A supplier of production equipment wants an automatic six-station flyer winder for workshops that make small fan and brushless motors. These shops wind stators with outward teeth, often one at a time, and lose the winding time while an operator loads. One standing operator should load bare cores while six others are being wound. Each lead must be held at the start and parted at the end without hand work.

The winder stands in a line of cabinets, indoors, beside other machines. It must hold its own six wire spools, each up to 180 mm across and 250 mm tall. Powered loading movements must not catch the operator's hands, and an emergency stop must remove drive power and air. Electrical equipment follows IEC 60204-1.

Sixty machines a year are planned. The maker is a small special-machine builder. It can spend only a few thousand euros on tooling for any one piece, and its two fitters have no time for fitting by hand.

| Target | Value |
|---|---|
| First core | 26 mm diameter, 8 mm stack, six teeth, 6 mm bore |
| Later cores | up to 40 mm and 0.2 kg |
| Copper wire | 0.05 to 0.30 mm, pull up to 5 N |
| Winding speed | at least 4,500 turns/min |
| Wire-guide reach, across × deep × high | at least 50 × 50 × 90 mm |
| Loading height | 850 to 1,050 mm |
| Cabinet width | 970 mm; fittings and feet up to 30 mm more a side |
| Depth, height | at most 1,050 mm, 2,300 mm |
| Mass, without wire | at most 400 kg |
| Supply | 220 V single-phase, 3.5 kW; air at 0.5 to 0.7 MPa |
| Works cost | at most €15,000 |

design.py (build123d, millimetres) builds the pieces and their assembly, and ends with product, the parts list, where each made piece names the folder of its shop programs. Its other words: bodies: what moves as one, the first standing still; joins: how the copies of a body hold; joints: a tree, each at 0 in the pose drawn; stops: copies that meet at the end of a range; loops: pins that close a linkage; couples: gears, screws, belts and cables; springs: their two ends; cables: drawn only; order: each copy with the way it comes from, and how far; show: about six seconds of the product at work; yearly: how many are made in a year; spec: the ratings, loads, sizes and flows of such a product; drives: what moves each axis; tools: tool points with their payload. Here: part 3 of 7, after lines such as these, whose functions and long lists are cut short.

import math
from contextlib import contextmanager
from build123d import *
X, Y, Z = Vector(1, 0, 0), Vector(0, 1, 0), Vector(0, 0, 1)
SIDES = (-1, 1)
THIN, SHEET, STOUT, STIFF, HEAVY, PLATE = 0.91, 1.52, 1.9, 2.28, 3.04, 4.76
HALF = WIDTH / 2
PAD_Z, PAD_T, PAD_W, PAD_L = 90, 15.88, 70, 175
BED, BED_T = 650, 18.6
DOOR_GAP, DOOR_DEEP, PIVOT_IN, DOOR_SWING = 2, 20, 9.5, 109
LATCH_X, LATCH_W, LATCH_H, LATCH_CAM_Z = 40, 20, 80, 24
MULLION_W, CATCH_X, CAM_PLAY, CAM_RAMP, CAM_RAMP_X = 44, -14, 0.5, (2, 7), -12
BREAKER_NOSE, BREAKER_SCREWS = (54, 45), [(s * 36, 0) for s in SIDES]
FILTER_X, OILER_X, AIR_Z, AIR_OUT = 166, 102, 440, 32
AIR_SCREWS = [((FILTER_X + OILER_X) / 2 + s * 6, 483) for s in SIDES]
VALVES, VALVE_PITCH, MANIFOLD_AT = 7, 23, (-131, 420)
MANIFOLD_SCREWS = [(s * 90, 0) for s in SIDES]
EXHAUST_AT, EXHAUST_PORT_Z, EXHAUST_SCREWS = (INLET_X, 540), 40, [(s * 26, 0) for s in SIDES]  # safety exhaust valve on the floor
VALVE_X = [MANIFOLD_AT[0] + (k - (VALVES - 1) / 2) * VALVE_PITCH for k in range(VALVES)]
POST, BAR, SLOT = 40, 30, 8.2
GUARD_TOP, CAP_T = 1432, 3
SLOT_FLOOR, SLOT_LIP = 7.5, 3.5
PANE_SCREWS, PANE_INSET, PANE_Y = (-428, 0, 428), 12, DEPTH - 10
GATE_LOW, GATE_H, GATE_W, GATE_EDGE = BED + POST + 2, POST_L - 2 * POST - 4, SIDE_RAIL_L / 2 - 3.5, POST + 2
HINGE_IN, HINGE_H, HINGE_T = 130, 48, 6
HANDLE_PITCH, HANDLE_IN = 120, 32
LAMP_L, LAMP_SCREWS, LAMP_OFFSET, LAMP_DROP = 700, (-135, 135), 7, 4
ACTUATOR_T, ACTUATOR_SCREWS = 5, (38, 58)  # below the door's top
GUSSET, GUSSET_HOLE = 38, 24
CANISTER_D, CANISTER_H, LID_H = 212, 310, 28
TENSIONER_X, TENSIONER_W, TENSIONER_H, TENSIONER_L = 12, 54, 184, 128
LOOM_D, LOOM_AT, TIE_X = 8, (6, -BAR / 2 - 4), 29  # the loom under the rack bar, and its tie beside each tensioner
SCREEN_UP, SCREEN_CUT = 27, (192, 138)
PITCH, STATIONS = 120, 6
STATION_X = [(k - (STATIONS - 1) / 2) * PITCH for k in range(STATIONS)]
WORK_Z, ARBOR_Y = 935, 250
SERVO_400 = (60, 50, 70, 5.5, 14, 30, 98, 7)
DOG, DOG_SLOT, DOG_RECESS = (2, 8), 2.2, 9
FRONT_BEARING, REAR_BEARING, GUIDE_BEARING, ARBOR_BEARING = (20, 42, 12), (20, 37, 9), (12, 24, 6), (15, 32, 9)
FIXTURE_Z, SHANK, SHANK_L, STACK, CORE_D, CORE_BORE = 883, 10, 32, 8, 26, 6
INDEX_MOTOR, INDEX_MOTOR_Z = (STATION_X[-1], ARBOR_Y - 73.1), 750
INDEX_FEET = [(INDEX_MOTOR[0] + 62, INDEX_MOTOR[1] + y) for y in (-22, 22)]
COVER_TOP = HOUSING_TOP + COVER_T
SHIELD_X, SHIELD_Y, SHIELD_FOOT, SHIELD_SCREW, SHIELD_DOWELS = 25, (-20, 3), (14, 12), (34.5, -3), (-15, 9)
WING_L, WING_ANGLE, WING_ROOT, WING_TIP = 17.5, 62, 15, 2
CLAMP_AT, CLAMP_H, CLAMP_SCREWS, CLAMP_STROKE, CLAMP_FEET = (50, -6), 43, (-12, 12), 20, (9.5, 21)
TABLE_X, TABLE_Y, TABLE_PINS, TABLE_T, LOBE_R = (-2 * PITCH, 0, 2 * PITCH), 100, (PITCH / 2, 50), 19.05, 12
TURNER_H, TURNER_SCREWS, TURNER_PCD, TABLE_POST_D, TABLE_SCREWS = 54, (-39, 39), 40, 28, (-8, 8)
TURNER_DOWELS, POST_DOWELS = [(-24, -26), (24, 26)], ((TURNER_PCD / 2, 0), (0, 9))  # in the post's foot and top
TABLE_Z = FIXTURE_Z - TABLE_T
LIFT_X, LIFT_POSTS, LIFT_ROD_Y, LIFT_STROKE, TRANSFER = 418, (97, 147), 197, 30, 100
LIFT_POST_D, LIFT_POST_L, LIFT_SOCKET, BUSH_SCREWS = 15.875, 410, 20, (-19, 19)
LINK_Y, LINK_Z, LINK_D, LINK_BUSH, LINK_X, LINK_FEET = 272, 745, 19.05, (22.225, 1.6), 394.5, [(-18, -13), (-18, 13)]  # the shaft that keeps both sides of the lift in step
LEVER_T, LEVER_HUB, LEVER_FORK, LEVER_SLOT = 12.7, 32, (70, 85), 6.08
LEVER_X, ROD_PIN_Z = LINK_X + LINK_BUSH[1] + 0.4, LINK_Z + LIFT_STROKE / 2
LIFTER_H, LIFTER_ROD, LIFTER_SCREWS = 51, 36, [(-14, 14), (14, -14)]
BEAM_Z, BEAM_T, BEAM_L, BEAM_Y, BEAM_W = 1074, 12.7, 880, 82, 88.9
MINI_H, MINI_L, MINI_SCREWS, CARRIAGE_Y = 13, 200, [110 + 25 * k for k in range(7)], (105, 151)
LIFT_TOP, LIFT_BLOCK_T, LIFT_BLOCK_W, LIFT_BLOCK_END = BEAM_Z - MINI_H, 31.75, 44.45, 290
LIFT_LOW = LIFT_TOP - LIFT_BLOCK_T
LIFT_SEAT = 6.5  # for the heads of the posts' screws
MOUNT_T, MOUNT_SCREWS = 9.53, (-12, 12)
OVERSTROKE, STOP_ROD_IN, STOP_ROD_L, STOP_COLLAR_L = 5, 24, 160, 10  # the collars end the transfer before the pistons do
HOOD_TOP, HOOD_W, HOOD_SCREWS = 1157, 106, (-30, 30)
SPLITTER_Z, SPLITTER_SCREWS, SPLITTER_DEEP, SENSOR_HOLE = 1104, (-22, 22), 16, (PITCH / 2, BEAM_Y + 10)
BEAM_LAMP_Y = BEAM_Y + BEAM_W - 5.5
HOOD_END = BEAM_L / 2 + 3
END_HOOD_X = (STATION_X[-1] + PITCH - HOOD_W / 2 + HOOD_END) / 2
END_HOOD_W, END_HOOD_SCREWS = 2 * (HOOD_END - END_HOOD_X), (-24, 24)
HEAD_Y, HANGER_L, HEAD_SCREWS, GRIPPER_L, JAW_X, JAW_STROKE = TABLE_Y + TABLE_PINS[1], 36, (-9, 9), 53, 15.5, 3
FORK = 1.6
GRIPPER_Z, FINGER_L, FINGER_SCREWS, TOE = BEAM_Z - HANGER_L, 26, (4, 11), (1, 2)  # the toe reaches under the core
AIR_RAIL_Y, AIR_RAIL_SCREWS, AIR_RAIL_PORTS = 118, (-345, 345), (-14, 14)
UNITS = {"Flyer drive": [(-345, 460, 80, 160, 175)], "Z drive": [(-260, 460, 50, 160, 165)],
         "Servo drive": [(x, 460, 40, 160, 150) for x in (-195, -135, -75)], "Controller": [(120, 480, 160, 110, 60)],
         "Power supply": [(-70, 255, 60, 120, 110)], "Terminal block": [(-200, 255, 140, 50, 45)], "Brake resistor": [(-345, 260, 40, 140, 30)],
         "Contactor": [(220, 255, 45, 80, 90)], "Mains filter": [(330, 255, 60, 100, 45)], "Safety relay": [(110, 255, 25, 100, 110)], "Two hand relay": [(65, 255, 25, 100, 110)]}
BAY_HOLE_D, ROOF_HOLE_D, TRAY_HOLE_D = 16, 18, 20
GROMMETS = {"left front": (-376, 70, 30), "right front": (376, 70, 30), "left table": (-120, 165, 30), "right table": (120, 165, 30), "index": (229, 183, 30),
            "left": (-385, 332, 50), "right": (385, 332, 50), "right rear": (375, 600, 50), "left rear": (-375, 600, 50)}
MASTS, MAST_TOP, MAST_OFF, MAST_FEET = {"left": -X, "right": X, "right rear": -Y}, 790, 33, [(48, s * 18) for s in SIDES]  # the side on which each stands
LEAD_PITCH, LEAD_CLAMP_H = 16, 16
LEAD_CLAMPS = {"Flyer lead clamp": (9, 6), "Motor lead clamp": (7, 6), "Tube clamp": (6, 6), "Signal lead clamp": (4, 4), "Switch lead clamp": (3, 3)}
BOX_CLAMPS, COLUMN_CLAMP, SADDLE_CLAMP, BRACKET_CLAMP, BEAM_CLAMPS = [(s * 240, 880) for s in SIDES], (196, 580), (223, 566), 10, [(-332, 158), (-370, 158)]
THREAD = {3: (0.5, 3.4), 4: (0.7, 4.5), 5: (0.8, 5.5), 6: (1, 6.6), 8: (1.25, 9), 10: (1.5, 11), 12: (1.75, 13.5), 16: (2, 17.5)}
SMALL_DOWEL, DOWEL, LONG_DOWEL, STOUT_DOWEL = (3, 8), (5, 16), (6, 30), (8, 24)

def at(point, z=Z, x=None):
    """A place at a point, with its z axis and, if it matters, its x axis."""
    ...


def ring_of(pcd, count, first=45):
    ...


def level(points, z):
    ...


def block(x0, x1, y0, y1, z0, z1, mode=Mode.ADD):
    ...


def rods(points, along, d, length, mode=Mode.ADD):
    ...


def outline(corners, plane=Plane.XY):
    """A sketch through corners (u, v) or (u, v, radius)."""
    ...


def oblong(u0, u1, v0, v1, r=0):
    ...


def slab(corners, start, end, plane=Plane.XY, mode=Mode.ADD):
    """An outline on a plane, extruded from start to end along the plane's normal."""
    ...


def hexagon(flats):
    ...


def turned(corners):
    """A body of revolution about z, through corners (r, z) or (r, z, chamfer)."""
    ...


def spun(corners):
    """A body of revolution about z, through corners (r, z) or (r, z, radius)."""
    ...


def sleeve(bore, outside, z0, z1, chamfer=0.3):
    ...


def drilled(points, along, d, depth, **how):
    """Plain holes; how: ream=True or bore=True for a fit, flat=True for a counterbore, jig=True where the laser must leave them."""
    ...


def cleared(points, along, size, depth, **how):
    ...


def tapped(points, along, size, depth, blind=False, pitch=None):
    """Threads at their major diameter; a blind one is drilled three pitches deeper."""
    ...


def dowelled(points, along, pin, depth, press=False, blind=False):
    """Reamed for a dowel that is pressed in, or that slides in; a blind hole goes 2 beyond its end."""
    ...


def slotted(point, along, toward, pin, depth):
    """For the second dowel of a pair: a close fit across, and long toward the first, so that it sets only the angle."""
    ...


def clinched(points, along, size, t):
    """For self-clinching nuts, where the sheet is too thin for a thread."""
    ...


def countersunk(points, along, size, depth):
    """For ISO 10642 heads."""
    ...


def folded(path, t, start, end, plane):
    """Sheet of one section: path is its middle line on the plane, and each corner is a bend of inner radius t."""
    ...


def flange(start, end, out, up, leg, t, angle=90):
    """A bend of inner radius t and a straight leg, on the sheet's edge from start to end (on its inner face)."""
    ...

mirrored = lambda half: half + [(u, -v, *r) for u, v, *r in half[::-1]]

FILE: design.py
def shield(hand):
    """Stands on two dowels beside the core, one in a hole and one in a slot; its pointed wing leads the wire over the next tooth into the slot. The origin lies on the arbor's axis, on the cover."""
    t, (y0, y1), (heel, leg), mid = STIFF, SHIELD_Y, SHIELD_FOOT, WORK_Z - COVER_TOP
    with BuildPart() as part:
        slab([(y0, 2 * t), (heel, 2 * t), (heel, 4 * t), (y1 - 3, mid - WING_ROOT - 12), (y1 - 3, mid - WING_ROOT - 4), (y1, mid - WING_ROOT), (y1, mid + WING_ROOT), (y0, mid + WING_ROOT, 6)], hand * SHIELD_X - t / 2, hand * SHIELD_X + t / 2, Plane.YZ)
        outer, inner = hand * (SHIELD_X + t / 2), hand * (SHIELD_X - t / 2)
        flange((outer, y0, 2 * t), (outer, heel, 2 * t), -Z, X * hand, leg, t)
        flange((inner, y1, mid - WING_ROOT), (inner, y1, mid + WING_ROOT), Y, X * -hand, WING_L, t, WING_ANGLE)
        run = Y.rotate(Axis.Z, hand * WING_ANGLE)
        wing = Plane(origin=(inner - hand * t * (1 - run.Y), y1 + t * abs(run.X), mid), x_dir=run, z_dir=run.cross(Z))
        for s in SIDES:
            slab([(1, s * WING_ROOT), (WING_L, s * WING_TIP), (WING_L, s * WING_ROOT)], -2 * t, 2 * t, wing, Mode.SUBTRACT)
        cleared([(hand * SHIELD_SCREW[0], SHIELD_SCREW[1], t)], -Z, 4, t, jig=True)
        dowelled([(hand * SHIELD_SCREW[0], SHIELD_DOWELS[1], 0)], Z, SMALL_DOWEL, t)
        slotted((hand * SHIELD_SCREW[0], SHIELD_DOWELS[0], 0), Z, Y, SMALL_DOWEL, t)
    return part.part


def make_left_shield():
    return shield(-1)


def make_right_shield():
    return shield(1)


def make_clamp_bracket():
    """Holds a wire clamp level with the core, its jaw toward the flyer; y = 0 is the anvil's seat and z = 0 the cover."""
    t, mid = PLATE, WORK_Z - COVER_TOP
    with BuildPart() as part:
        folded([(-t / 2, mid + 17), (-t / 2, t / 2), (CLAMP_FEET[1] + 6, t / 2)], t, -9, 9, Plane.YZ)
        cleared([(0, y, t) for y in CLAMP_FEET], -Z, 4, t)
        drilled([(0, 0, mid)], -Y, 7, t)
        cleared([(0, 0, mid + v) for v in CLAMP_SCREWS], -Y, 3, t)
    return part.part


def make_clamp_anvil():
    with BuildPart() as part:
        slab(oblong(-8, 8, -17, 17, 3), 0, HEAVY)
        drilled([(0, 0, HEAVY)], -Z, 6.3, HEAVY)
        cleared([(0, v, HEAVY) for v in CLAMP_SCREWS], -Z, 3, HEAVY)
    return part.part


def make_clamp_jaw():
    """The cone under its rim leads the wire in; the edge of its face is left sharp, and a lead that is pulled taut breaks there."""
    with BuildPart() as part:
        turned([(0, 0), (5, 0), (6, 1), (6, 6, 0.5), (0, 6)])
        tapped([(0, 0, 6)], -Z, 4, 6)
    return part.part


def make_index_bracket():
    """The motor hangs under its top, z = 0; the foot points to +x, and slides in its slots to tension the belt."""
    t, low = HEAVY, BED - INDEX_MOTOR_Z
    with BuildPart() as part:
        folded([(-32, t / 2), (42, t / 2), (42, low + t / 2), (74, low + t / 2)], t, -32, 32, Plane.XZ)
        drilled([(0, 0, t)], -Z, SERVO_400[1] + 0.3, t)
        clinched(level(ring_of(SERVO_400[2], 4), t), -Z, 5, t)
        with BuildSketch(Plane.XY.offset(low)) as slots:
            with Locations(*[(x - INDEX_MOTOR[0], y - INDEX_MOTOR[1]) for x, y in INDEX_FEET]):
                SlotCenterToCenter(6, THREAD[5][1], rotation=90)
        extrude(slots.sketch, amount=t, mode=Mode.SUBTRACT)
    return part.part


def make_table_post():
    top, r = TABLE_Z + 3 - BED - TURNER_H, TABLE_POST_D / 2 - 0.01
    with BuildPart() as part:
        turned([(0, -3), (9.99, -3, 0.5), (9.99, 0), (25, 0, 0.5), (25, 8, 0.5), (r, 8), (r, top, 0.5), (0, top)])
        cleared(level(ring_of(TURNER_PCD, 4), 0), Z, 5, 8)
        tapped([(x, 0, top) for x in TABLE_SCREWS], -Z, 6, 16, blind=True)
        dowelled([(*POST_DOWELS[0], 0)], Z, DOWEL, 8, press=True)
        dowelled([(*POST_DOWELS[1], top)], -Z, DOWEL, DOWEL[1] / 2, press=True, blind=True)
    return part.part


TABLE_SOCKETS = [(s * TABLE_PINS[0], t * TABLE_PINS[1]) for s in SIDES for t in SIDES]
TABLE_U, TABLE_V = TABLE_PINS[0] + LOBE_R, TABLE_PINS[1] + LOBE_R
TABLE_HALF = [(TABLE_U, -TABLE_V, LOBE_R - 3), (TABLE_U, TABLE_V, LOBE_R - 3), (TABLE_U - 28, TABLE_V, 10), (TABLE_U - 42, TABLE_V - 12, 14), (42 - TABLE_U, TABLE_V - 12, 14), (28 - TABLE_U, TABLE_V, 10)]
TABLE_OUTLINE = TABLE_HALF + [(-x, -y, r) for x, y, r in TABLE_HALF]


def make_table():
    with BuildPart() as part:
        slab(TABLE_OUTLINE, 0, TABLE_T)
        drilled([(0, 0, 0)], Z, TABLE_POST_D, 3, bore=True, flat=True)
        cleared([(x, 0, 0) for x in TABLE_SCREWS], Z, 6, TABLE_T)
        dowelled([(*POST_DOWELS[1], 0)], Z, DOWEL, TABLE_T)
        drilled(level(TABLE_SOCKETS, 0), Z, SHANK, TABLE_T, ream=True)
        for t in SIDES:
            tapped([(s * TABLE_PINS[0], t * TABLE_V, TABLE_T / 2) for s in SIDES], Y * -t, 4, LOBE_R - 4)
    return part.part


# ---------------------------------------------------------------- transfer beam

def make_lift_post():
    with BuildPart() as part:
        rods([(0, 0, -LIFT_POST_L)], Z, LIFT_POST_D, LIFT_POST_L)
        tapped([(0, 0, 0)], -Z, 6, 14, blind=True)
    return part.part


PUSH_ROD_D, PUSH_ROD_L = 12.7, LIFT_LOW - BED - LIFTER_H - LIFTER_ROD


def make_push_rod():
    with BuildPart() as part:
        rods([(0, 0, -PUSH_ROD_L)], Z, PUSH_ROD_D, PUSH_ROD_L)
        tapped([(0, 0, 0)], -Z, 6, 14, blind=True)
        tapped([(0, 0, -PUSH_ROD_L)], Z, 6, 14, blind=True)
        dowelled([(PUSH_ROD_D / 2, 0, ROD_PIN_Z - LIFT_LOW)], -X, LONG_DOWEL, PUSH_ROD_D, press=True)
    return part.part


LEVER_PIN_X = LEVER_X + LEVER_T / 2


def make_link_shaft():
    """Ties the two push rods together through its levers, so that neither side of the lift can lead."""
    end = LEVER_X + LEVER_T + 4
    with BuildPart() as part:
        rods([(0, 0, -end)], Z, LINK_D, 2 * end)
        dowelled([(0, LINK_D / 2, s * LEVER_PIN_X) for s in SIDES], -Y, LONG_DOWEL, LINK_D, press=True)
    return part.part


LEVER_OUTLINE = mirrored([(-LEVER_HUB / 2, -LEVER_HUB / 2, 12), (LEVER_HUB / 2, -LEVER_HUB / 2, 30), (LEVER_FORK[0] - 10, -9, 30), (LEVER_FORK[1], -9, 3)])
LEVER_NOTCH = oblong(LEVER_FORK[0], LEVER_FORK[1] + 10, -LEVER_SLOT / 2, LEVER_SLOT / 2, 2.9)


def make_link_lever():
    """Its fork, at +x, takes the push rod's pin."""
    h = LEVER_T / 2
    with BuildPart() as part:
        slab(LEVER_OUTLINE, -h, h)
        drilled([(0, 0, h)], -Z, LINK_D + 0.03, LEVER_T, bore=True)
        slab(LEVER_NOTCH, -h, h, mode=Mode.SUBTRACT)
        dowelled([(0, LEVER_HUB / 2, 0)], -Y, LONG_DOWEL, LEVER_HUB)
    return part.part


def make_link_bracket():
    """x = 0 is its outer face, and z = 0 the bed."""
    t, high = PLATE, LINK_Z - BED
    with BuildPart() as part:
        folded([(-t / 2, high + 22), (-t / 2, t / 2), (LINK_FEET[0][0] - 11, t / 2)], t, -22, 22, Plane.XZ)
        drilled([(0, 0, high)], -X, LINK_BUSH[0], t, ream=True)
        cleared(level(LINK_FEET, t), -Z, 5, t, jig=True)
    return part.part


def make_lift_block():
    """z = 0 is its top; y runs from its front end. The posts are pressed into its two sockets, which are bored in one set-up."""
    t, end = LIFT_BLOCK_T, LIFT_BLOCK_END - BEAM_Y
    with BuildPart() as part:
        block(-LIFT_BLOCK_W / 2, LIFT_BLOCK_W / 2, 0, end, -t, 0)
        seats = [(0, y - BEAM_Y, 0) for y in (*LIFT_POSTS, LIFT_ROD_Y)]
        cleared(seats, -Z, 6, t)
        drilled(seats, -Z, 11, LIFT_SEAT, flat=True)
        drilled([(0, y - BEAM_Y, -t) for y in LIFT_POSTS], Z, LIFT_POST_D - 0.025, LIFT_SOCKET, bore=True, flat=True)
        tapped([(0, y - BEAM_Y, 0) for y in MINI_SCREWS], -Z, 3, 8, blind=True)
        tapped([(x, end, -t / 2) for x in MOUNT_SCREWS], -Y, 6, 14, blind=True)
    return part.part


def make_cylinder_mount():
    """The origin lies on the cylinder's axis; the stop rod passes at -x."""
    low, side = LIFT_LOW - BEAM_Z - BEAM_T / 2, -STOP_ROD_IN - 10
    with BuildPart() as part:
        slab([(-22, low, 3), (22, low, 3), (22, 16, 12), (side, 16, 10), (side, -10, 10), (-22, -22, 10)], 0, MOUNT_T)
        tapped([(0, 0, MOUNT_T)], -Z, 16, MOUNT_T, pitch=1.5)
        drilled([(-STOP_ROD_IN, 0, MOUNT_T)], -Z, 7.5, MOUNT_T)
        cleared([(x, low + LIFT_BLOCK_T / 2, MOUNT_T) for x in MOUNT_SCREWS], -Z, 6, MOUNT_T)
    return part.part


CARRIAGE_SCREWS = [(s * LIFT_X + u, y + v) for s in SIDES for y in CARRIAGE_Y for u in (-10, 10) for v in (-10, 10)]
HOOD_SCREW_X = [x + u for x in STATION_X for u in HOOD_SCREWS] + [-END_HOOD_X - END_HOOD_SCREWS[0]] + [END_HOOD_X + u for u in END_HOOD_SCREWS]


def make_beam():
    """z = 0 is its underside and y = 0 its front."""
    top = lambda points: [(x, y - BEAM_Y, BEAM_T) for x, y in points]
    with BuildPart() as part:
        block(-BEAM_L / 2, BEAM_L / 2, 0, BEAM_W, 0, BEAM_T)
        cleared(top(CARRIAGE_SCREWS), -Z, 3, BEAM_T)
        cleared(top([(x + u, HEAD_Y) for x in STATION_X for u in HEAD_SCREWS]), -Z, 4, BEAM_T)
        drilled(top([(x + u, AIR_RAIL_Y) for x in STATION_X for u in AIR_RAIL_PORTS]), -Z, 10, BEAM_T)
        dowelled(top([(x, HEAD_Y) for x in STATION_X]), -Z, DOWEL, BEAM_T)
        drilled(top([(x + SENSOR_HOLE[0], SENSOR_HOLE[1]) for x in [STATION_X[0] - PITCH, *STATION_X]]), -Z, 10, BEAM_T)
        tapped(top([(x, AIR_RAIL_Y) for x in AIR_RAIL_SCREWS] + BEAM_CLAMPS), -Z, 4, BEAM_T)
        tapped(top([(x, BEAM_LAMP_Y) for x in LAMP_SCREWS]), -Z, 5, BEAM_T)
        tapped([(x, 0, BEAM_T / 2) for x in HOOD_SCREW_X], Y, 4, 9, blind=True)
        tapped([(s * x, BEAM_W, BEAM_T / 2) for s in SIDES for x in (LIFT_X, LIFT_X - STOP_ROD_IN)], -Y, 6, 14, blind=True)
    return part.part


def hood(x0, x1, screws, splitter=True, end=0):
    """A beam cover; y = 0 is the beam's front. end: the side on which it ends the row, with a round corner."""
    t, high = SHEET, HOOD_TOP - BEAM_Z
    folded([(-t / 2, 0), (-t / 2, high - t / 2), (BEAM_W, high - t / 2)], t, x0, x1, Plane.YZ)
    if end:
        slab([(x0, 0, 10 * (end < 0)), (x1, 0, 10 * (end > 0)), (x1, high), (x0, high)], -BEAM_W, t, Plane.XZ, Mode.INTERSECT)
    cleared([(x, -t, BEAM_T / 2) for x in screws] + [(x, -t, SPLITTER_Z - BEAM_Z) for x in SPLITTER_SCREWS if splitter], Y, 4, t)


def make_hood():
    with BuildPart() as part:
        hood(-HOOD_W / 2, HOOD_W / 2, HOOD_SCREWS)
    return part.part


def make_long_hood():
    end = -HOOD_END - STATION_X[0]
    with BuildPart() as part:
        hood(end, HOOD_W / 2, (*HOOD_SCREWS, -END_HOOD_X - END_HOOD_SCREWS[0] - STATION_X[0]), end=-1)
        slab(oblong(end + 10, end + 60, 24, 31, 3.5), 0, SHEET, Plane.XZ, Mode.SUBTRACT)
    return part.part


def make_end_hood():
    with BuildPart() as part:
        hood(-END_HOOD_W / 2, END_HOOD_W / 2, END_HOOD_SCREWS, False, 1)
    return part.part


def make_hanger():
    with BuildPart() as part:
        block(-14.287, 14.287, -9.525, 9.525, -HANGER_L, 0)
        cleared([(x, 0, 0) for x in HEAD_SCREWS], -Z, 4, HANGER_L)
        dowelled([(0, 0, 0)], -Z, DOWEL, HANGER_L, press=True)
    return part.part


def make_finger():
    """Its forked tip takes the core at two lines, and its toes draw it off the plunger; y = 0 is its top and z = 0 its face."""
    with BuildPart() as part:
        slab([(-5.5, 0, 1), (5.5, 0, 1), (5.5, -FINGER_L, 1), (FORK, -FINGER_L), (FORK, -14.5, 1.5), (-FORK, -14.5, 1.5), (-FORK, -FINGER_L), (-5.5, -FINGER_L, 1)], -TOE[0], PLATE - TOE[0])
        block(-6, 6, TOE[1] - FINGER_L, 0, -TOE[0], 0, Mode.SUBTRACT)
        cleared([(0, -v, 0) for v in FINGER_SCREWS], Z, 3, PLATE - TOE[0])
    return part.part


# ---------------------------------------------------------------- bought: standard parts

SOCKET = {3: 2.5, 4: 3, 5: 4, 6: 5, 8: 6}


def cap_screw(size, length):
    head = {3: 5.5, 4: 7, 5: 8.5, 6: 10, 8: 13}[size] / 2
    with BuildPart() as part:
        turned([(0, -length), (size / 2, -length, 0.4), (size / 2, 0), (head, 0), (head, size, size / 12), (0, size)])
        slab(hexagon(SOCKET[size]), size * 0.45, size, mode=Mode.SUBTRACT)
    return part.part


def button_screw(size, length):
    head, high = {3: 5.7, 4: 7.6, 5: 9.5, 6: 10.5, 8: 14}[size] / 2, 0.55 * size
    with BuildPart() as part:
        turned([(0, -length), (size / 2, -length, 0.4), (size / 2, 0), (head, 0), (head, 0.15 * high), (0.88 * head, 0.45 * high), (0.45 * head, high), (0, high)])
        slab(hexagon(0.6 * size), 0.35 * high, high, mode=Mode.SUBTRACT)
    return part.part


def countersunk_screw(size, length):
    with BuildPart() as part:
        turned([(0, -length), (size / 2, -length, 0.5), (size / 2, -0.62 * size), (1.12 * size, 0), (0, 0)])
        slab(hexagon(0.62 * size), -0.4 * size, 0, mode=Mode.SUBTRACT)
    return part.part


def set_screw(size, length):
    with BuildPart() as part:
        turned([(0, -length), (size / 2, -length, 0.12 * size), (size / 2, 0), (0, 0)])
        slab(hexagon(size / 2), -0.39 * length, 0, mode=Mode.SUBTRACT)
    return part.part


def make_button_screw_m3x6():
    return button_screw(3, 6)


def make_button_screw_m3x8():
    return button_screw(3, 8)


def make_button_screw_m3x12():
    return button_screw(3, 12)


def make_button_screw_m3x16():
    return button_screw(3, 16)


def make_button_screw_m4x8():
    return button_screw(4, 8)


def make_button_screw_m4x10():
    return button_screw(4, 10)


def make_button_screw_m5x10():
    return button_screw(5, 10)


def make_button_screw_m5x12():
    return button_screw(5, 12)


def make_button_screw_m5x16():
    return button_screw(5, 16)


def make_button_screw_m6x16():
    return button_screw(6, 16)


def make_button_screw_m8x40():
    return button_screw(8, 40)


def make_cap_screw_m3x10():
    return cap_screw(3, 10)


def make_cap_screw_m3x16():
    return cap_screw(3, 16)


def make_cap_screw_m3x20():
    return cap_screw(3, 20)


def make_cap_screw_m4x16():
    return cap_screw(4, 16)


def make_cap_screw_m4x25():
    return cap_screw(4, 25)


def make_cap_screw_m4x30():
    return cap_screw(4, 30)


def make_cap_screw_m4x55():
    return cap_screw(4, 55)


def make_cap_screw_m5x12():
    return cap_screw(5, 12)


def make_cap_screw_m5x16():
    return cap_screw(5, 16)


def make_cap_screw_m5x20():
    return cap_screw(5, 20)


def make_cap_screw_m5x25():
    return cap_screw(5, 25)


def make_cap_screw_m5x30():
    return cap_screw(5, 30)


def make_cap_screw_m5x35():
    return cap_screw(5, 35)


def make_cap_screw_m5x60():
    return cap_screw(5, 60)


def make_cap_screw_m6x16():
    return cap_screw(6, 16)


def make_cap_screw_m6x20():
    return cap_screw(6, 20)


def make_cap_screw_m6x25():
    return cap_screw(6, 25)


def make_cap_screw_m6x30():
    return cap_screw(6, 30)


def make_cap_screw_m6x35():
    return cap_screw(6, 35)


def make_cap_screw_m6x40():
    return cap_screw(6, 40)


def make_cap_screw_m6x60():
    return cap_screw(6, 60)


def make_cap_screw_m8x25():
    return cap_screw(8, 25)


def make_cap_screw_m8x30():
    return cap_screw(8, 30)


def make_cap_screw_m8x35():
    return cap_screw(8, 35)


def make_cap_screw_m8x40():
    return cap_screw(8, 40)


def make_countersunk_screw_m4x16():
    return countersunk_screw(4, 16)


def make_countersunk_screw_m5x16():
    return countersunk_screw(5, 16)


def make_countersunk_screw_m5x20():
    return countersunk_screw(5, 20)


def make_countersunk_screw_m6x30():
    return countersunk_screw(6, 30)


def make_set_screw_m4x5():
    return set_screw(4, 5)


def make_set_screw_m4x6():
    return set_screw(4, 6)


def make_set_screw_m5x6():
    return set_screw(5, 6)


def nut(size, flats, high):
    with BuildPart() as part:
        slab(hexagon(flats), 0, high)
        rods([(0, 0, 0)], Z, size, high, Mode.SUBTRACT)
    return part.part


def make_nut_m5():
    return nut(5, 8, 4.7)


def make_nut_m4():
    return nut(4, 7, 3.2)


def make_nut_m6():
    return nut(6, 10, 5.2)


def make_switch_nut():
    return nut(8, 13, 4)


def make_stop_rod():
    with BuildPart() as part:
        turned([(0, -STOP_ROD_L), (3, -STOP_ROD_L, 0.6), (3, 0, 0.6), (0, 0)])
    return part.part


def make_locking_nut_m6():
    with BuildPart() as part:
        slab(hexagon(10), 0, 5.2)
        turned([(0, 5.2), (4.7, 5.2), (4.7, 7, 0.7), (0, 7)])
        rods([(0, 0, 0)], Z, 6, 7, Mode.SUBTRACT)
    return part.part


def make_foot_nut():
    return nut(16, 24, 8)


def make_button_nut():
    return nut(22, 27, 5)


def locknut(size, outside, high):
    """Round bearing locknut with four slots; its nose bears at z = 0."""
    with BuildPart() as part:
        turned([(size / 2, 0), (size / 2 + 2.5, 0), (outside / 2, 1), (outside / 2, high), (size / 2, high)])
        with PolarLocations(outside / 2, 4):
            Box(3, 4, 2 * high + 1, mode=Mode.SUBTRACT)
    return part.part


def make_locknut_m12():
    return locknut(12, 22, 7)


def make_locknut_m15():
    return locknut(15, 25, 5)


def make_locknut_m20():
    return locknut(20, 32, 6)


def make_wide_washer():
    with BuildPart() as part:
        sleeve(6.4, 18, 0, 1.6, 0.1)
    return part.part


def dowel(d, length):
    with BuildPart() as part:
        turned([(0, 0), (d / 2, 0, d / 10), (d / 2, length, d / 10), (0, length)])
    return part.part


def make_dowel_3x8():
    return dowel(*SMALL_DOWEL)


def make_dowel_5x16():
    return dowel(*DOWEL)


def make_dowel_6x30():
    return dowel(*LONG_DOWEL)


def make_dowel_8x24():
    return dowel(*STOUT_DOWEL)


def make_keeper_dog():
    return dowel(*DOG)


def make_balance_pin():
    return dowel(6, 12)


def bearing_ring(sizes, outer):
    bore, outside, wide = sizes
    split = bore + 0.318 * (outside - bore)
    with BuildPart() as part:
        if outer:
            turned([(split / 2 + 0.3, 0), (outside / 2, 0, 0.3), (outside / 2, wide, 0.3), (split / 2 + 0.3, wide)])
        else:
            turned([(bore / 2, 0), (split / 2, 0), (split / 2, wide), (bore / 2, wide)])
    return part.part

def make_front_bearing_inner():
    return bearing_ring(FRONT_BEARING, False)


def make_front_bearing_outer():
    return bearing_ring(FRONT_BEARING, True)


def make_rear_bearing_inner():
    return bearing_ring(REAR_BEARING, False)


def make_rear_bearing_outer():
    return bearing_ring(REAR_BEARING, True)


def make_guide_bearing_inner():
    return bearing_ring(GUIDE_BEARING, False)


def make_guide_bearing_outer():
    return bearing_ring(GUIDE_BEARING, True)


def make_arbor_bearing_inner():
    return bearing_ring(ARBOR_BEARING, False)


def make_arbor_bearing_outer():
    return bearing_ring(ARBOR_BEARING, True)


# ---------------------------------------------------------------- bought: cabinet and guard fittings

FOOT_STEM = (42, PAD_Z + 35)


def make_foot():
    with BuildPart() as part:
        turned([(0, 11), (45, 11), (45, 17), (40, 22), (26, 29), (12, 32), (8, 32), (8, FOOT_STEM[1], 1), (0, FOOT_STEM[1])])
        slab(hexagon(22), 31, FOOT_STEM[0])
    return part.part


def make_foot_pad():
    with BuildPart() as part:
        turned([(0, 0), (43, 0, 1.5), (43, 11), (0, 11)])
    return part.part


WHEEL_AT, WHEEL_D = (14, -46), 50


def make_caster_fork():
    """z = 0 bears on the corner pad; the wheel trails along +y."""
    (y, z), stem = WHEEL_AT, 14
    with BuildPart() as part:
        slab([(-24, -14), (28, -14), (y + 10, z - 9, 7), (y - 10, z - 9, 7)], -19, 19, Plane.YZ)
        block(-16, 16, -60, 60, -90, -18, Mode.SUBTRACT)
        turned([(0, -15), (28, -15, 2), (28, -6, 2), (11, -6), (11, 0), (6, 0), (6, stem, 0.8), (0, stem)])
        rods([(-23, y, z)], X, 10, 46)
    return part.part


def make_caster_wheel():
    with BuildPart() as part:
        turned([(5, -16), (10, -16), (11, -10), (17, -10), (18, -14), (WHEEL_D / 2, -14, 3), (WHEEL_D / 2, 14, 3), (18, 14), (17, 10), (11, 10), (10, 16), (5, 16)])
    return part.part


def make_door_pivot():
    """Shoulder screw; z = 0 is the shoulder's end, on the rail."""
    with BuildPart() as part:
        turned([(0, -7), (2.5, -7, 0.4), (2.5, 0), (3, 0), (3, 3.8), (5, 3.8), (5, 8, 0.4), (0, 8)])
        slab(hexagon(3), 5, 8, mode=Mode.SUBTRACT)
    return part.part


def make_pivot_washer():
    with BuildPart() as part:
        sleeve(6.2, 12, 0, DOOR_GAP - 0.05, 0.1)
    return part.part


def make_door_magnet():
    with BuildPart() as part:
        turned([(0, -PLATE), (2, -PLATE, 0.3), (2, 0), (7, 0), (7, DOOR_DEEP - SHEET, 0.5), (0, DOOR_DEEP - SHEET)])
    return part.part


CAM_DEPTH = DOOR_DEEP + PLATE + CAM_PLAY


def make_latch_case():
    """Flush latch; z = 0 lies on the door's face and +z points in."""
    with BuildPart() as part:
        slab(oblong(-LATCH_W / 2 - 2, LATCH_W / 2 + 2, -LATCH_H / 2 - 4, LATCH_H / 2 + 4, 2), -3, 0)
        slab(oblong(-LATCH_W / 2, LATCH_W / 2, -LATCH_H / 2, LATCH_H / 2, 1), 0, 18)
        block(-7.5, 7.5, -LATCH_H / 2 + 2, 12, -3, -1.5, Mode.SUBTRACT)
        rods([(0, -LATCH_CAM_Z, -3)], Z, 12.1, 21, Mode.SUBTRACT)
    return part.part


def make_latch_handle():
    with BuildPart() as part:
        turned([(0, -3.1), (6, -3.1), (6, 18.05), (8, 18.05), (8, CAM_DEPTH), (0, CAM_DEPTH)])
        slab(oblong(-7, 7, -12, LATCH_CAM_Z + 10, 2), -5.5, -3.05)
        block(-4, 4, -4, 4, CAM_DEPTH, CAM_DEPTH + HEAVY - 0.2)
        rods([(0, 0, CAM_DEPTH + HEAVY)], -Z, 5, 10, Mode.SUBTRACT)
    return part.part


def make_latch_button():
    with BuildPart() as part:
        slab(oblong(-7, 7, 15, 33, 2), -5, -3)
    return part.part


def make_slot_nut():
    """Hammer nut; z = 0 is the profile's face, and the slot runs along x."""
    with BuildPart() as part:
        slab(oblong(-3.9, 3.9, -8, 8, 1.5), -SLOT_LIP - 4, -SLOT_LIP)
        rods([(0, 0, 0)], -Z, 5, 8, Mode.SUBTRACT)
    return part.part


def make_small_slot_nut():
    with BuildPart() as part:
        slab(oblong(-3.9, 3.9, -5.8, 5.8, 1.5), -SLOT_LIP - 3, -SLOT_LIP)
        rods([(0, 0, 0)], -Z, 5, 8, Mode.SUBTRACT)
    return part.part


def make_pane_block():
    """Quarter-turn block that clips into a slot along x."""
    with BuildPart() as part:
        block(-10, 10, -10, 10, 0, 22)
        rods([(0, 0, 0)], -Z, SLOT - 0.1, SLOT_LIP)
        slab(oblong(-3.9, 3.9, -8, 8, 1.5), -SLOT_LIP - 3, -SLOT_LIP)
        rods([(0, -10, PANE_INSET)], Y, 5, 20, Mode.SUBTRACT)
    return part.part


def make_end_cap():
    with BuildPart() as part:
        slab(oblong(-POST / 2, POST / 2, -POST / 2, POST / 2, 2), 0, CAP_T)
        rods([(0, 0, 0)], -Z, 6.88, 8)
    return part.part


def make_gusset():
    """Die-cast corner bracket; its legs lie along x and z."""
    g = GUSSET
    with BuildPart() as part:
        slab([(0, 0), (g, 0), (g, 5), (5, g), (0, g)], -14, 14, Plane.XZ)
        block(5, g, -11, 11, 5, g, Mode.SUBTRACT)
        rods([(GUSSET_HOLE, 0, 0)], Z, 5.5, 5, Mode.SUBTRACT)
        rods([(0, 0, GUSSET_HOLE)], X, 5.5, 5, Mode.SUBTRACT)
    return part.part


HINGE_AXIS, HINGE_SCREWS = (HALF + HINGE_T, POST + 1), (POST / 2 - POST - 1, GATE_EDGE + BAR / 2 - POST - 1)


def hinge_leaf(way, screw, knuckles):
    """The pin is the z axis; the leaf lies on x = -HINGE_T."""
    slab(oblong(0, way * (abs(screw) + 10), -HINGE_H / 2, HINGE_H / 2, 3), -HINGE_T, 0, Plane.YZ)
    rods([(0, 0, -HINGE_H / 2)], Z, 2 * HINGE_T + 0.4, HINGE_H, Mode.SUBTRACT)
    for z0, z1 in knuckles:
        rods([(0, 0, z0)], Z, 2 * HINGE_T - 0.2, z1 - z0)
        block(-HINGE_T, 0, 0, way * (HINGE_T + 1), z0, z1)
    countersunk([(0, screw, 0)], -X, 5, HINGE_T)


def make_hinge_post_leaf():
    with BuildPart() as part:
        hinge_leaf(-1, HINGE_SCREWS[0], [(-HINGE_H / 2, -10.05), (10.05, HINGE_H / 2)])
        rods([(0, 0, -11)], Z, 5, 22)
    return part.part


def make_hinge_door_leaf():
    with BuildPart() as part:
        hinge_leaf(1, HINGE_SCREWS[1], [(-10, 10)])
        rods([(0, 0, -11)], Z, 5.06, 22, Mode.SUBTRACT)
    return part.part


def make_handle():
    h = HANDLE_PITCH / 2
    with BuildPart() as part:
        slab([(-h - 10, 0), (h + 10, 0), (h + 10, 36, 16), (-h - 10, 36, 16)], -9, 9, Plane.YZ)
        slab([(9 - h, 0), (h - 9, 0), (h - 9, 26, 7), (9 - h, 26, 7)], -9, 9, Plane.YZ, Mode.SUBTRACT)
        rods([(0, s * h, 0) for s in SIDES], Z, 6, 12, Mode.SUBTRACT)
    return part.part


def make_door_switch():
    """z = 0 lies on the top rail's inner face, +y is up; the actuators of the two doors close on its nose."""
    with BuildPart() as part:
        block(-28, 28, -44, 12, 0, 6)
        block(-28, 28, -44, -POST / 2 - 1, BAR - POST + ACTUATOR_T, 0)
        rods([(0, 0, 0)], Z, 5.5, 6, Mode.SUBTRACT)
    return part.part


def make_door_actuator():
    """Coded magnet and strike plate; z = 0 lies on the stile, and y = 0 is the door's top"""
    with BuildPart() as part:
        slab(oblong(-10, 10, -ACTUATOR_SCREWS[1] - 8, -2, 3), 0, ACTUATOR_T)
        rods([(0, -v, 0) for v in ACTUATOR_SCREWS], Z, 4.5, ACTUATOR_T, Mode.SUBTRACT)
    return part.part


LAMP_HALF, LAMP_GROOVE, CLIP_T = 12, 10, 0.6


def make_lamp():
    """z = 0 is the face that it hangs under; its clips snap into the grooves along its sides."""
    h, low = LAMP_HALF, -LAMP_DROP - 26
    with BuildPart() as part:
        slab([(-h, -LAMP_DROP, 1), (h, -LAMP_DROP, 1), (h, low, 11), (-h, low, 11)], -LAMP_L / 2, LAMP_L / 2, Plane.YZ)
        for s in SIDES:
            block(14 - LAMP_L / 2, LAMP_L / 2 - 14, s * (h - 0.6), s * h, -LAMP_GROOVE, -LAMP_GROOVE - 2.2, Mode.SUBTRACT)
    return part.part


def make_lamp_clip():
    h, t, g = LAMP_HALF, CLIP_T, LAMP_GROOVE
    half = [(h + t, 0), (h + t, -g - 2), (h, -g - 2), (h - 0.5, -g - 0.6), (h - 0.5, -g), (h, -g), (h, -t)]
    with BuildPart() as part:
        slab([(LAMP_OFFSET + s * u, v) for s in SIDES for u, v in half[::s]], -8, 8, Plane.YZ)
        rods([(0, 0, 0)], -Z, 5.3, t, Mode.SUBTRACT)
    return part.part


def make_canister_base():
    r = CANISTER_D / 2
    with BuildPart() as part:
        turned([(0, 0), (r, 0), (r, 6), (r - 4.5, 6), (r - 4.5, 12), (r - 9, 12), (r - 9, 4), (0, 4)])
    return part.part


def make_canister():
    r = CANISTER_D / 2
    with BuildPart() as part:
        sleeve(2 * r - 9, 2 * r - 4, 6, CANISTER_H - 2.5)
    return part.part


def make_canister_lid():
    r, h = CANISTER_D / 2, CANISTER_H
    with BuildPart() as part:
        spun([(r - 1.8, h - LID_H), (r, h - LID_H), (r, h, 3), (6, h, 1), (6, h - 2.5, 1), (r - 1.8, h - 2.5)])
    return part.part


TENSIONER_SIDE, TENSIONER_NOSE, ARM_L, ARM_RISE, STUB = -TENSIONER_W / 2, 0, 104, 52, 6
TENSIONER_SOCKET = (-8, TENSIONER_NOSE - 9, 42)
TENSIONER_PARTS = [("Tensioner dial", at((0, TENSIONER_L, 30), Y)), ("Tensioner knob", at((TENSIONER_SIDE - 8, TENSIONER_NOSE, 36), -Y)),
                   ("Tensioner wheel", at((0, TENSIONER_L - 18, TENSIONER_H - 24), (0, 0.8, 0.6))), ("Tensioner wheel", at((TENSIONER_SIDE, 108, 112), -X)),
                   ("Tensioner wheel", at((TENSIONER_SIDE, 100, 72), -X)), ("Tensioner arm", at((TENSIONER_SIDE, 74, 152), -X, Y.rotate(Axis.X, ARM_RISE)))]


def stub(mode=Mode.ADD):
    """The shank by which a wheel, knob or arm sits in the tensioner."""
    rods([(0, 0, 0)], -Z, STUB, 8, mode)


def make_tensioner():
    """Stands on the rack bar at its origin; the wire comes up through the eye at the rear."""
    w, y0, h = TENSIONER_W / 2, TENSIONER_NOSE, TENSIONER_H
    y1 = y0 + TENSIONER_L
    with BuildPart() as part:
        slab([(y0, 0, 2), (y1, 0, 2), (y1, h - 48, 8), (y1 - 36, h, 8), (y0, h, 4)], -w, w, Plane.YZ)
        chamfer([e for e in part.edges() if abs(abs(e.center().X) - w) < 1e-6], 1.5)
        block(-w - 22, -w + 4, y0, y0 + 22, 20, 52)
        block(-w + 2, w - 2, -BAR / 2, y0 + 4, 0, 4)
        block(6, 22, y1 - 26, y1 - 6, -30, 1)
        block(6, 22, y1 - 26, y1 + 8, -34, -30)
        block(-14, 14, -SLOT / 2 + 0.1, SLOT / 2 - 0.1, -2.5, 1)
        rods([(0, 0, -2.5)], Z, 6, 15, Mode.SUBTRACT)
        rods([(14, y1 + 1, -34)], Z, 4, 4, Mode.SUBTRACT)
        rods([(14, y1 - 6, -19)], Y, 11, 7)  # thumb screw of the eye's bracket
        slab(oblong(22, 96, 44, 82, 2), w - 1, w + 0.8, Plane.YZ)  # rating plate
        rods([(w, y, z) for y in (26, 92) for z in (48, 78)], X, 4.5, 2.2)
        block(2 - w, w - 2, y1, y1 + 9, 67, 75)  # felt clamp
        rods([(x, y1, 71) for x in (-18, 18)], Y, 9, 14)
        rods([(x, y1, 113) for x in (-8, 8)], Y, 7, 2)
        rods([(TENSIONER_SOCKET[0], y0, TENSIONER_SOCKET[2])], -Y, 13, y0 - TENSIONER_SOCKET[1])
        with Locations(*[place for _, place in TENSIONER_PARTS]):
            stub(Mode.SUBTRACT)
    return part.part


def make_tensioner_dial():
    with BuildPart() as part:
        turned([(0, 0), (35, 0), (35, 11, 1.5), (30, 11), (30, 14, 0.8), (26, 14), (24, 11), (11, 11), (10, 20), (4, 20), (4, 18), (0, 18)])
        stub()
    return part.part


def make_tensioner_knob():
    with BuildPart() as part:
        turned([(0, 0), (8, 0), (8, 8), (19, 9), (19, 24, 3), (0, 24)])
        stub()
    return part.part


def make_tensioner_wheel():
    with BuildPart() as part:
        turned([(0, 0), (4, 0), (4, 4), (11, 4), (11, 6), (8, 9), (11, 12), (11, 14), (4, 14), (4, 18), (0, 18)])
        stub()
    return part.part


def make_tensioner_arm():
    """Its pivot is the z axis."""
    with BuildPart() as part:
        rods([(0, 0, 0)], Z, 12, 13)
        rods([(0, 0, 9)], X, 2.5, ARM_L)
        rods([(ARM_L, 0, 6)], Z, 13, 6)
        stub()
    return part.part


def make_cable_tie():
    """Round the rack bar, its two strips and the loom; the bar runs along x."""
    h, r = BAR / 2, LOOM_D / 2
    side = [(h, -h, 2), (h, -9), (h + 0.8, -5.2), (h + 0.8, 5.2), (h, 9), (h, h, 2)]
    loop = outline(side + [(-u, *rest) for u, *rest in side[::-1]] + [(LOOM_AT[0] + 1, LOOM_AT[1] - r - 0.9, r)], Plane.YZ)
    with BuildPart() as part:
        with BuildSketch(Plane.YZ):
            add(Plane.YZ.to_local_coords(loop))
            offset(amount=1)
        extrude(amount=1.8, both=True)
        block(-3, 3, h + 0.5, h + 5, 1 - h, 6 - h)
        extrude(loop, amount=4, both=True, mode=Mode.SUBTRACT)
    return part.part


SCREEN_SCREWS = [(s * 45, t * (SCREEN_CUT[1] / 2 - 8)) for s in SIDES for t in SIDES]


def make_touchscreen():
    """z = 0 lies on the box's face, +z inside; a 7 inch panel in a 192 x 138 cut-out."""
    u, v = SCREEN_CUT[0] / 2, SCREEN_CUT[1] / 2
    with BuildPart() as part:
        slab(oblong(-u - 4, u + 4, -v - 4, v + 4, 3), -6, 0)
        slab(oblong(-u, u, -v, v, 1), 0, 28)
        block(-78, 78, -52, 42, -6, -4, Mode.SUBTRACT)
        rods(level(SCREEN_SCREWS, 28), -Z, 4, 10, Mode.SUBTRACT)
    return part.part


def make_screen_clip():
    """Its screw at the origin draws its toe onto the inside of the box."""
    with BuildPart() as part:
        slab([(-7, 0), (10, 0), (10, SHEET - 28), (13, SHEET - 28), (13, 3, 2), (-7, 3)], -8, 8, Plane.YZ)
        rods([(0, 0, 0)], Z, 4.5, 3, Mode.SUBTRACT)
    return part.part


def make_touchscreen_glass():
    with BuildPart() as part:
        block(-78, 78, -52, 42, -5.5, -4)
    return part.part


def button():
    """22 mm push button; z = 0 bears on its legend plate."""
    with BuildPart() as part:
        turned([(0, -44), (10, -44), (10, -14), (11, -14), (11, 0), (14.5, 0), (14.5, 11, 1), (11.5, 11), (11.5, 8), (0, 8)])
    return part.part


def make_button():
    return button()


def make_stop_button():
    return button()


def button_cap():
    with BuildPart() as part:
        turned([(0, 8), (11.4, 8), (11.4, 14, 1), (0, 14)])
    return part.part


def make_green_cap():
    return button_cap()


def make_red_cap():
    with BuildPart() as part:
        turned([(0, 8), (11.4, 8), (11.4, 14), (15, 14), (15, 19, 2), (0, 20)])
    return part.part


def make_blue_cap():
    return button_cap()


def make_legend_plate():
    with BuildPart() as part:
        slab(oblong(-34, 16, -16, 16, 3), 0, 1)
        rods([(0, 0, 0)], Z, 22.3, 1, Mode.SUBTRACT)
    return part.part


def grommet(d, wall):
    with BuildPart() as part:
        turned([(d / 2 - 2, -wall - 2), (d / 2, -wall - 2), (d / 2 + 0.8, -wall), (d / 2, -wall), (d / 2, 0), (d / 2 + 3, 0), (d / 2 + 3, 2, 0.8), (d / 2 - 2, 2, 0.8)])
    return part.part


def stopper(d, wall):
    """Snaps into a hole, and closes it."""
    turned([(0, -1), (d / 2 - 2, -1), (d / 2 - 2, -wall - 2), (d / 2, -wall - 2), (d / 2 + 0.8, -wall), (d / 2, -wall), (d / 2, 0), (d / 2 + 2, 0), (d / 2 + 2, 2, 0.8), (0, 2)])


def blanking_plug(d):
    with BuildPart() as part:
        stopper(d, STOUT)
    return part.part


def make_blanking_plug_12():
    return blanking_plug(12)


def make_blanking_plug_14():
    return blanking_plug(14)


def make_blanking_plug_16():
    return blanking_plug(16)


def make_blanking_plug_24():
    return blanking_plug(24)


def entry(name, top=BED, wall=BED_T):
    """Its membrane is pierced for each lead, grips it, and keeps wire ends out of the cabinet"""
    x, y, size = GROMMETS[name]
    spans = [(a[1], b[1], lead["d"]) for lead in CABLES for a, b in zip(lead["through"], lead["through"][1:])]
    with BuildPart() as part:
        stopper(size, wall)
        for start, end, d in spans:
            if start[2] < top <= end[2] and math.dist(start[:2], (x, y)) < size / 2:
                rods([(start[0] - x, start[1] - y, -1)], Z, d + 0.1, 3, Mode.SUBTRACT)
    return part.part


def make_left_front_entry():
    return entry("left front")


def make_right_front_entry():
    return entry("right front")


def make_left_table_entry():
    return entry("left table")


def make_right_table_entry():
    return entry("right table")


def make_index_entry():
    return entry("index")


def make_left_entry():
    return entry("left")


def make_right_entry():
    return entry("right")


def make_right_rear_entry():
    return entry("right rear")


def make_left_rear_entry():
    return entry("left rear")


def make_left_mast_entry():
    return entry("left", MAST_TOP, HEAVY)


def make_right_mast_entry():
    return entry("right", MAST_TOP, HEAVY)


def make_right_rear_mast_entry():
    return entry("right rear", MAST_TOP, HEAVY)


def lead_clamp(name):
    """Twin clamp on one screw; the leads run along x, the first at -y"""
    with BuildPart() as part:
        slab(oblong(-8, 8, -LEAD_PITCH, LEAD_PITCH, 2), 0, LEAD_CLAMP_H)
        for s, d in zip(SIDES, LEAD_CLAMPS[name]):
            rods([(-8, s * LEAD_PITCH / 2, LEAD_CLAMP_H / 2)], X, d + 0.1, 16, Mode.SUBTRACT)
        rods([(0, 0, 0)], Z, 4.5, LEAD_CLAMP_H, Mode.SUBTRACT)
    return part.part


def make_flyer_lead_clamp():
    return lead_clamp("Flyer lead clamp")


def make_motor_lead_clamp():
    return lead_clamp("Motor lead clamp")


def make_tube_clamp():
    return lead_clamp("Tube clamp")


def make_signal_lead_clamp():
    return lead_clamp("Signal lead clamp")


def make_switch_lead_clamp():
    return lead_clamp("Switch lead clamp")


def make_sheet_grommet():
    return grommet(BAY_HOLE_D, STOUT)


def make_roof_grommet():
    return grommet(ROOF_HOLE_D, HEAVY)


def make_tray_grommet():
    return grommet(TRAY_HOLE_D, SHEET + HEAVY)


def make_gland():
    with BuildPart() as part:
        turned([(4.05, -8), (8, -8), (8, 0), (7.6, 0), (7.6, 5.5), (10.6, 5.5), (10.6, 20), (7.6, 25), (4.05, 25)])
        slab(hexagon(19), 0, 3.5)
        rods([(0, 0, -8)], Z, 8.1, 33, Mode.SUBTRACT)
    return part.part


def make_air_inlet():
    """Bulkhead push-in fitting for 8 mm tube."""
    with BuildPart() as part:
        turned([(4, -22), (8, -22, 0.5), (8, 12, 1), (4, 12)])
        slab(hexagon(19), 0, 5)
        rods([(0, 0, 0)], Z, 8, 5, Mode.SUBTRACT)
    return part.part


def make_gland_nut():
    return nut(16, 21, 5)


# ---------------------------------------------------------------- bought: air and electrics

def make_air_unit():
    """Filter-regulator and lubricator on their bracket; y = 0 is the wall and z = 0 the line of the ports."""
    (x0, z), (x1, _) = AIR_SCREWS
    with BuildPart() as part:
        for x in (FILTER_X, OILER_X):
            slab(oblong(x - 21, x + 21, AIR_OUT - 21, AIR_OUT + 21, 5), -26, 26)
        block(OILER_X + 21, FILTER_X - 21, 0, AIR_OUT + 16, -18, 18)
        block(x0 - 6, x1 + 6, 0, 3, 18, z - AIR_Z + 8)
        rods([(OILER_X - 40, AIR_OUT, 0)], X, 15, FILTER_X - OILER_X + 132)
        rods([(FILTER_X + 36, AIR_OUT, 0)], X, 27, 36)  # hand slide valve
        rods([(x, 0, z - AIR_Z) for x in (x0, x1)], Y, 4.5, 3, Mode.SUBTRACT)
    return part.part


def make_air_bowl():
    """In its guard, which has a sight slot on four sides."""
    with BuildPart() as part:
        turned([(0, -92), (5, -92), (5, -82), (18, -78, 2), (19, -10), (20.5, -10, 0.5), (20.5, 0), (0, 0)])
        with Locations((0, 0, -40)), PolarLocations(19, 4):
            Box(4, 9, 44, mode=Mode.SUBTRACT)
    return part.part


def make_air_knob():
    with BuildPart() as part:
        turned([(0, 0), (19, 0), (19, 14), (21, 14, 0.5), (21, 21, 0.5), (14, 21), (14, 25), (16, 26), (16, 64, 2), (0, 64)])
        rods(level(ring_of(33, 12, 0), 32), Z, 3, 32, Mode.SUBTRACT)
    return part.part


EXHAUST_L, EXHAUST_H = 100, 110


def make_exhaust_valve():
    """Without current it shuts off the supply and empties the whole machine; its ports lie along y"""
    with BuildPart() as part:
        slab(oblong(-20, 20, -38, 38, 3), 0, 62)
        block(-33, 33, -10, 10, 0, 2)
        block(-15, 15, -30, 30, 62, EXHAUST_H)  # two coils, and the switches that watch the spools
        rods([(0, -EXHAUST_L / 2, EXHAUST_PORT_Z)], Y, 15, EXHAUST_L)
        rods([(-20, 24, EXHAUST_PORT_Z)], -X, 20, 50)  # silencer
        rods(level(EXHAUST_SCREWS, 0), Z, 4.5, 2, Mode.SUBTRACT)
    return part.part


SPLITTER_HALF, SPLITTER_PLUG = 28, 48


def make_sensor_splitter():
    """One station's node on the sensor bus; y = 0 lies on the hood, and the gripper's lead is plugged in at +x."""
    with BuildPart() as part:
        slab(oblong(-SPLITTER_HALF, SPLITTER_HALF, -10, 10, 2), -SPLITTER_DEEP, 0, Plane.XZ)
        rods([(SPLITTER_HALF, SENSOR_HOLE[1] - BEAM_Y, 0)], X, 9, SPLITTER_PLUG - SPLITTER_HALF)
        rods([(x, 0, 0) for x in SPLITTER_SCREWS], Y, 4, 8, Mode.SUBTRACT)
    return part.part


def make_oil_dome():
    with BuildPart() as part:
        turned([(0, 0), (9, 0), (8, 24, 3), (0, 24)])
    return part.part


def make_air_gauge():
    with BuildPart() as part:
        turned([(0, 0), (15, 0), (15, 12, 1), (12.5, 12), (12.5, 10), (0, 10)])
    return part.part


def make_pressure_switch():
    with BuildPart() as part:
        block(-15, 15, 0, 32, -15, 15)
        block(-8, 8, 0, 2, -28, 28)
        rods([(0, 0, 0)], -Y, BAY_HOLE_D - 1, 12)  # port and lead, behind the wall
        block(-10, 10, 31, 32, -2, 10, Mode.SUBTRACT)
        rods([(0, 0, s * 22) for s in SIDES], Y, 4.5, 2, Mode.SUBTRACT)
    return part.part


VALVE_PORTS = ((54, -14), (63, 12))  # out from the wall, up


def make_valve_manifold():
    with BuildPart() as part:
        block(-98, 98, 0, 22, -30, 30)
        for x in VALVE_X:
            x -= MANIFOLD_AT[0]
            block(x - 11, x + 11, 22, 48, -33, 33)
            for y, z in VALVE_PORTS:
                block(x - 4.5, x + 4.5, 48, y + 4, z - 8, z + 5)
        rods([(-112, 11, 0)], X, 14, 224)
        rods([(98, 11, s * 20) for s in SIDES], X, 14, 44)  # silencers
        rods([(u, 0, v) for u, v in MANIFOLD_SCREWS], Y, 4.5, 22, Mode.SUBTRACT)
    return part.part


def make_valve_coil():
    with BuildPart() as part:
        block(-10.5, 10.5, 22, 50, 33, 92)
        block(-10, 10, 50, 68, 58, 86)
        rods([(0, 36, 92)], Z, 16, 9)
    return part.part


def make_mains_plug():
    with BuildPart() as part:
        slab([(-20, 0, 3), (20, 0, 3), (20, 34, 8), (8, 52, 3), (-8, 52, 3), (-20, 34, 8)], -12, 12, Plane.XZ)
        for x, z in ((-8, 14), (8, 14), (0, 32)):
            block(x - 0.8, x + 0.8, 12, 30, z - 3, z + 3)
    return part.part


def make_breaker():
    """z = 0 lies behind the box's back, +z is outward."""
    u, v = BREAKER_NOSE[0] / 2, BREAKER_NOSE[1] / 2
    with BuildPart() as part:
        block(-u, u, -42, 42, -50, 0)
        block(-u, u, -v, v, 0, 18)
        block(-42, 42, -7, 7, -6, 0)
        slab(oblong(14, 23, 4, 14, 1), 18, 20)  # test button
        rods(level(BREAKER_SCREWS, 0), -Z, 4, 6, Mode.SUBTRACT)
    return part.part


def make_breaker_lever():
    with BuildPart() as part:
        slab([(-16, 18), (-2, 18), (-10, 31), (-17, 30)], -25, 10, Plane.YZ)
    return part.part


def cabinet_unit(name, ribs=0):
    """A boxed unit with a lug above and below; z = 0 lies on the backplate."""
    w, h, d = UNITS[name][0][2:]
    with BuildPart() as part:
        slab(oblong(-w / 2, w / 2, -h / 2, h / 2, 2), 0, d - 8)
        block(-8, 8, -h / 2 - 13, h / 2 + 13, 0, 2)
        block(3 - w / 2, w / 2 - 3, 3 - h / 2, -h / 6, d - 8, d)  # terminals
        block(3 - w / 2, w / 2 - 3, h / 4, h / 2 - 3, d - 8, d - 4)
        for k in range(ribs):
            block(-w / 2, 4 - w / 2, -h / 2, h / 2, 10 + 10 * k, 15 + 10 * k, Mode.SUBTRACT)
        rods([(0, s * (h / 2 + 7), 0) for s in SIDES], Z, 4.5, 2, Mode.SUBTRACT)
    return part.part


def make_flyer_drive():
    return cabinet_unit("Flyer drive", 5)


def make_z_drive():
    return cabinet_unit("Z drive", 4)


def make_servo_drive():
    return cabinet_unit("Servo drive", 4)


def make_controller():
    return cabinet_unit("Controller")


def make_power_supply():
    return cabinet_unit("Power supply", 3)


def make_terminal_block():
    return cabinet_unit("Terminal block")


def make_brake_resistor():
    return cabinet_unit("Brake resistor")


def make_contactor():
    return cabinet_unit("Contactor")
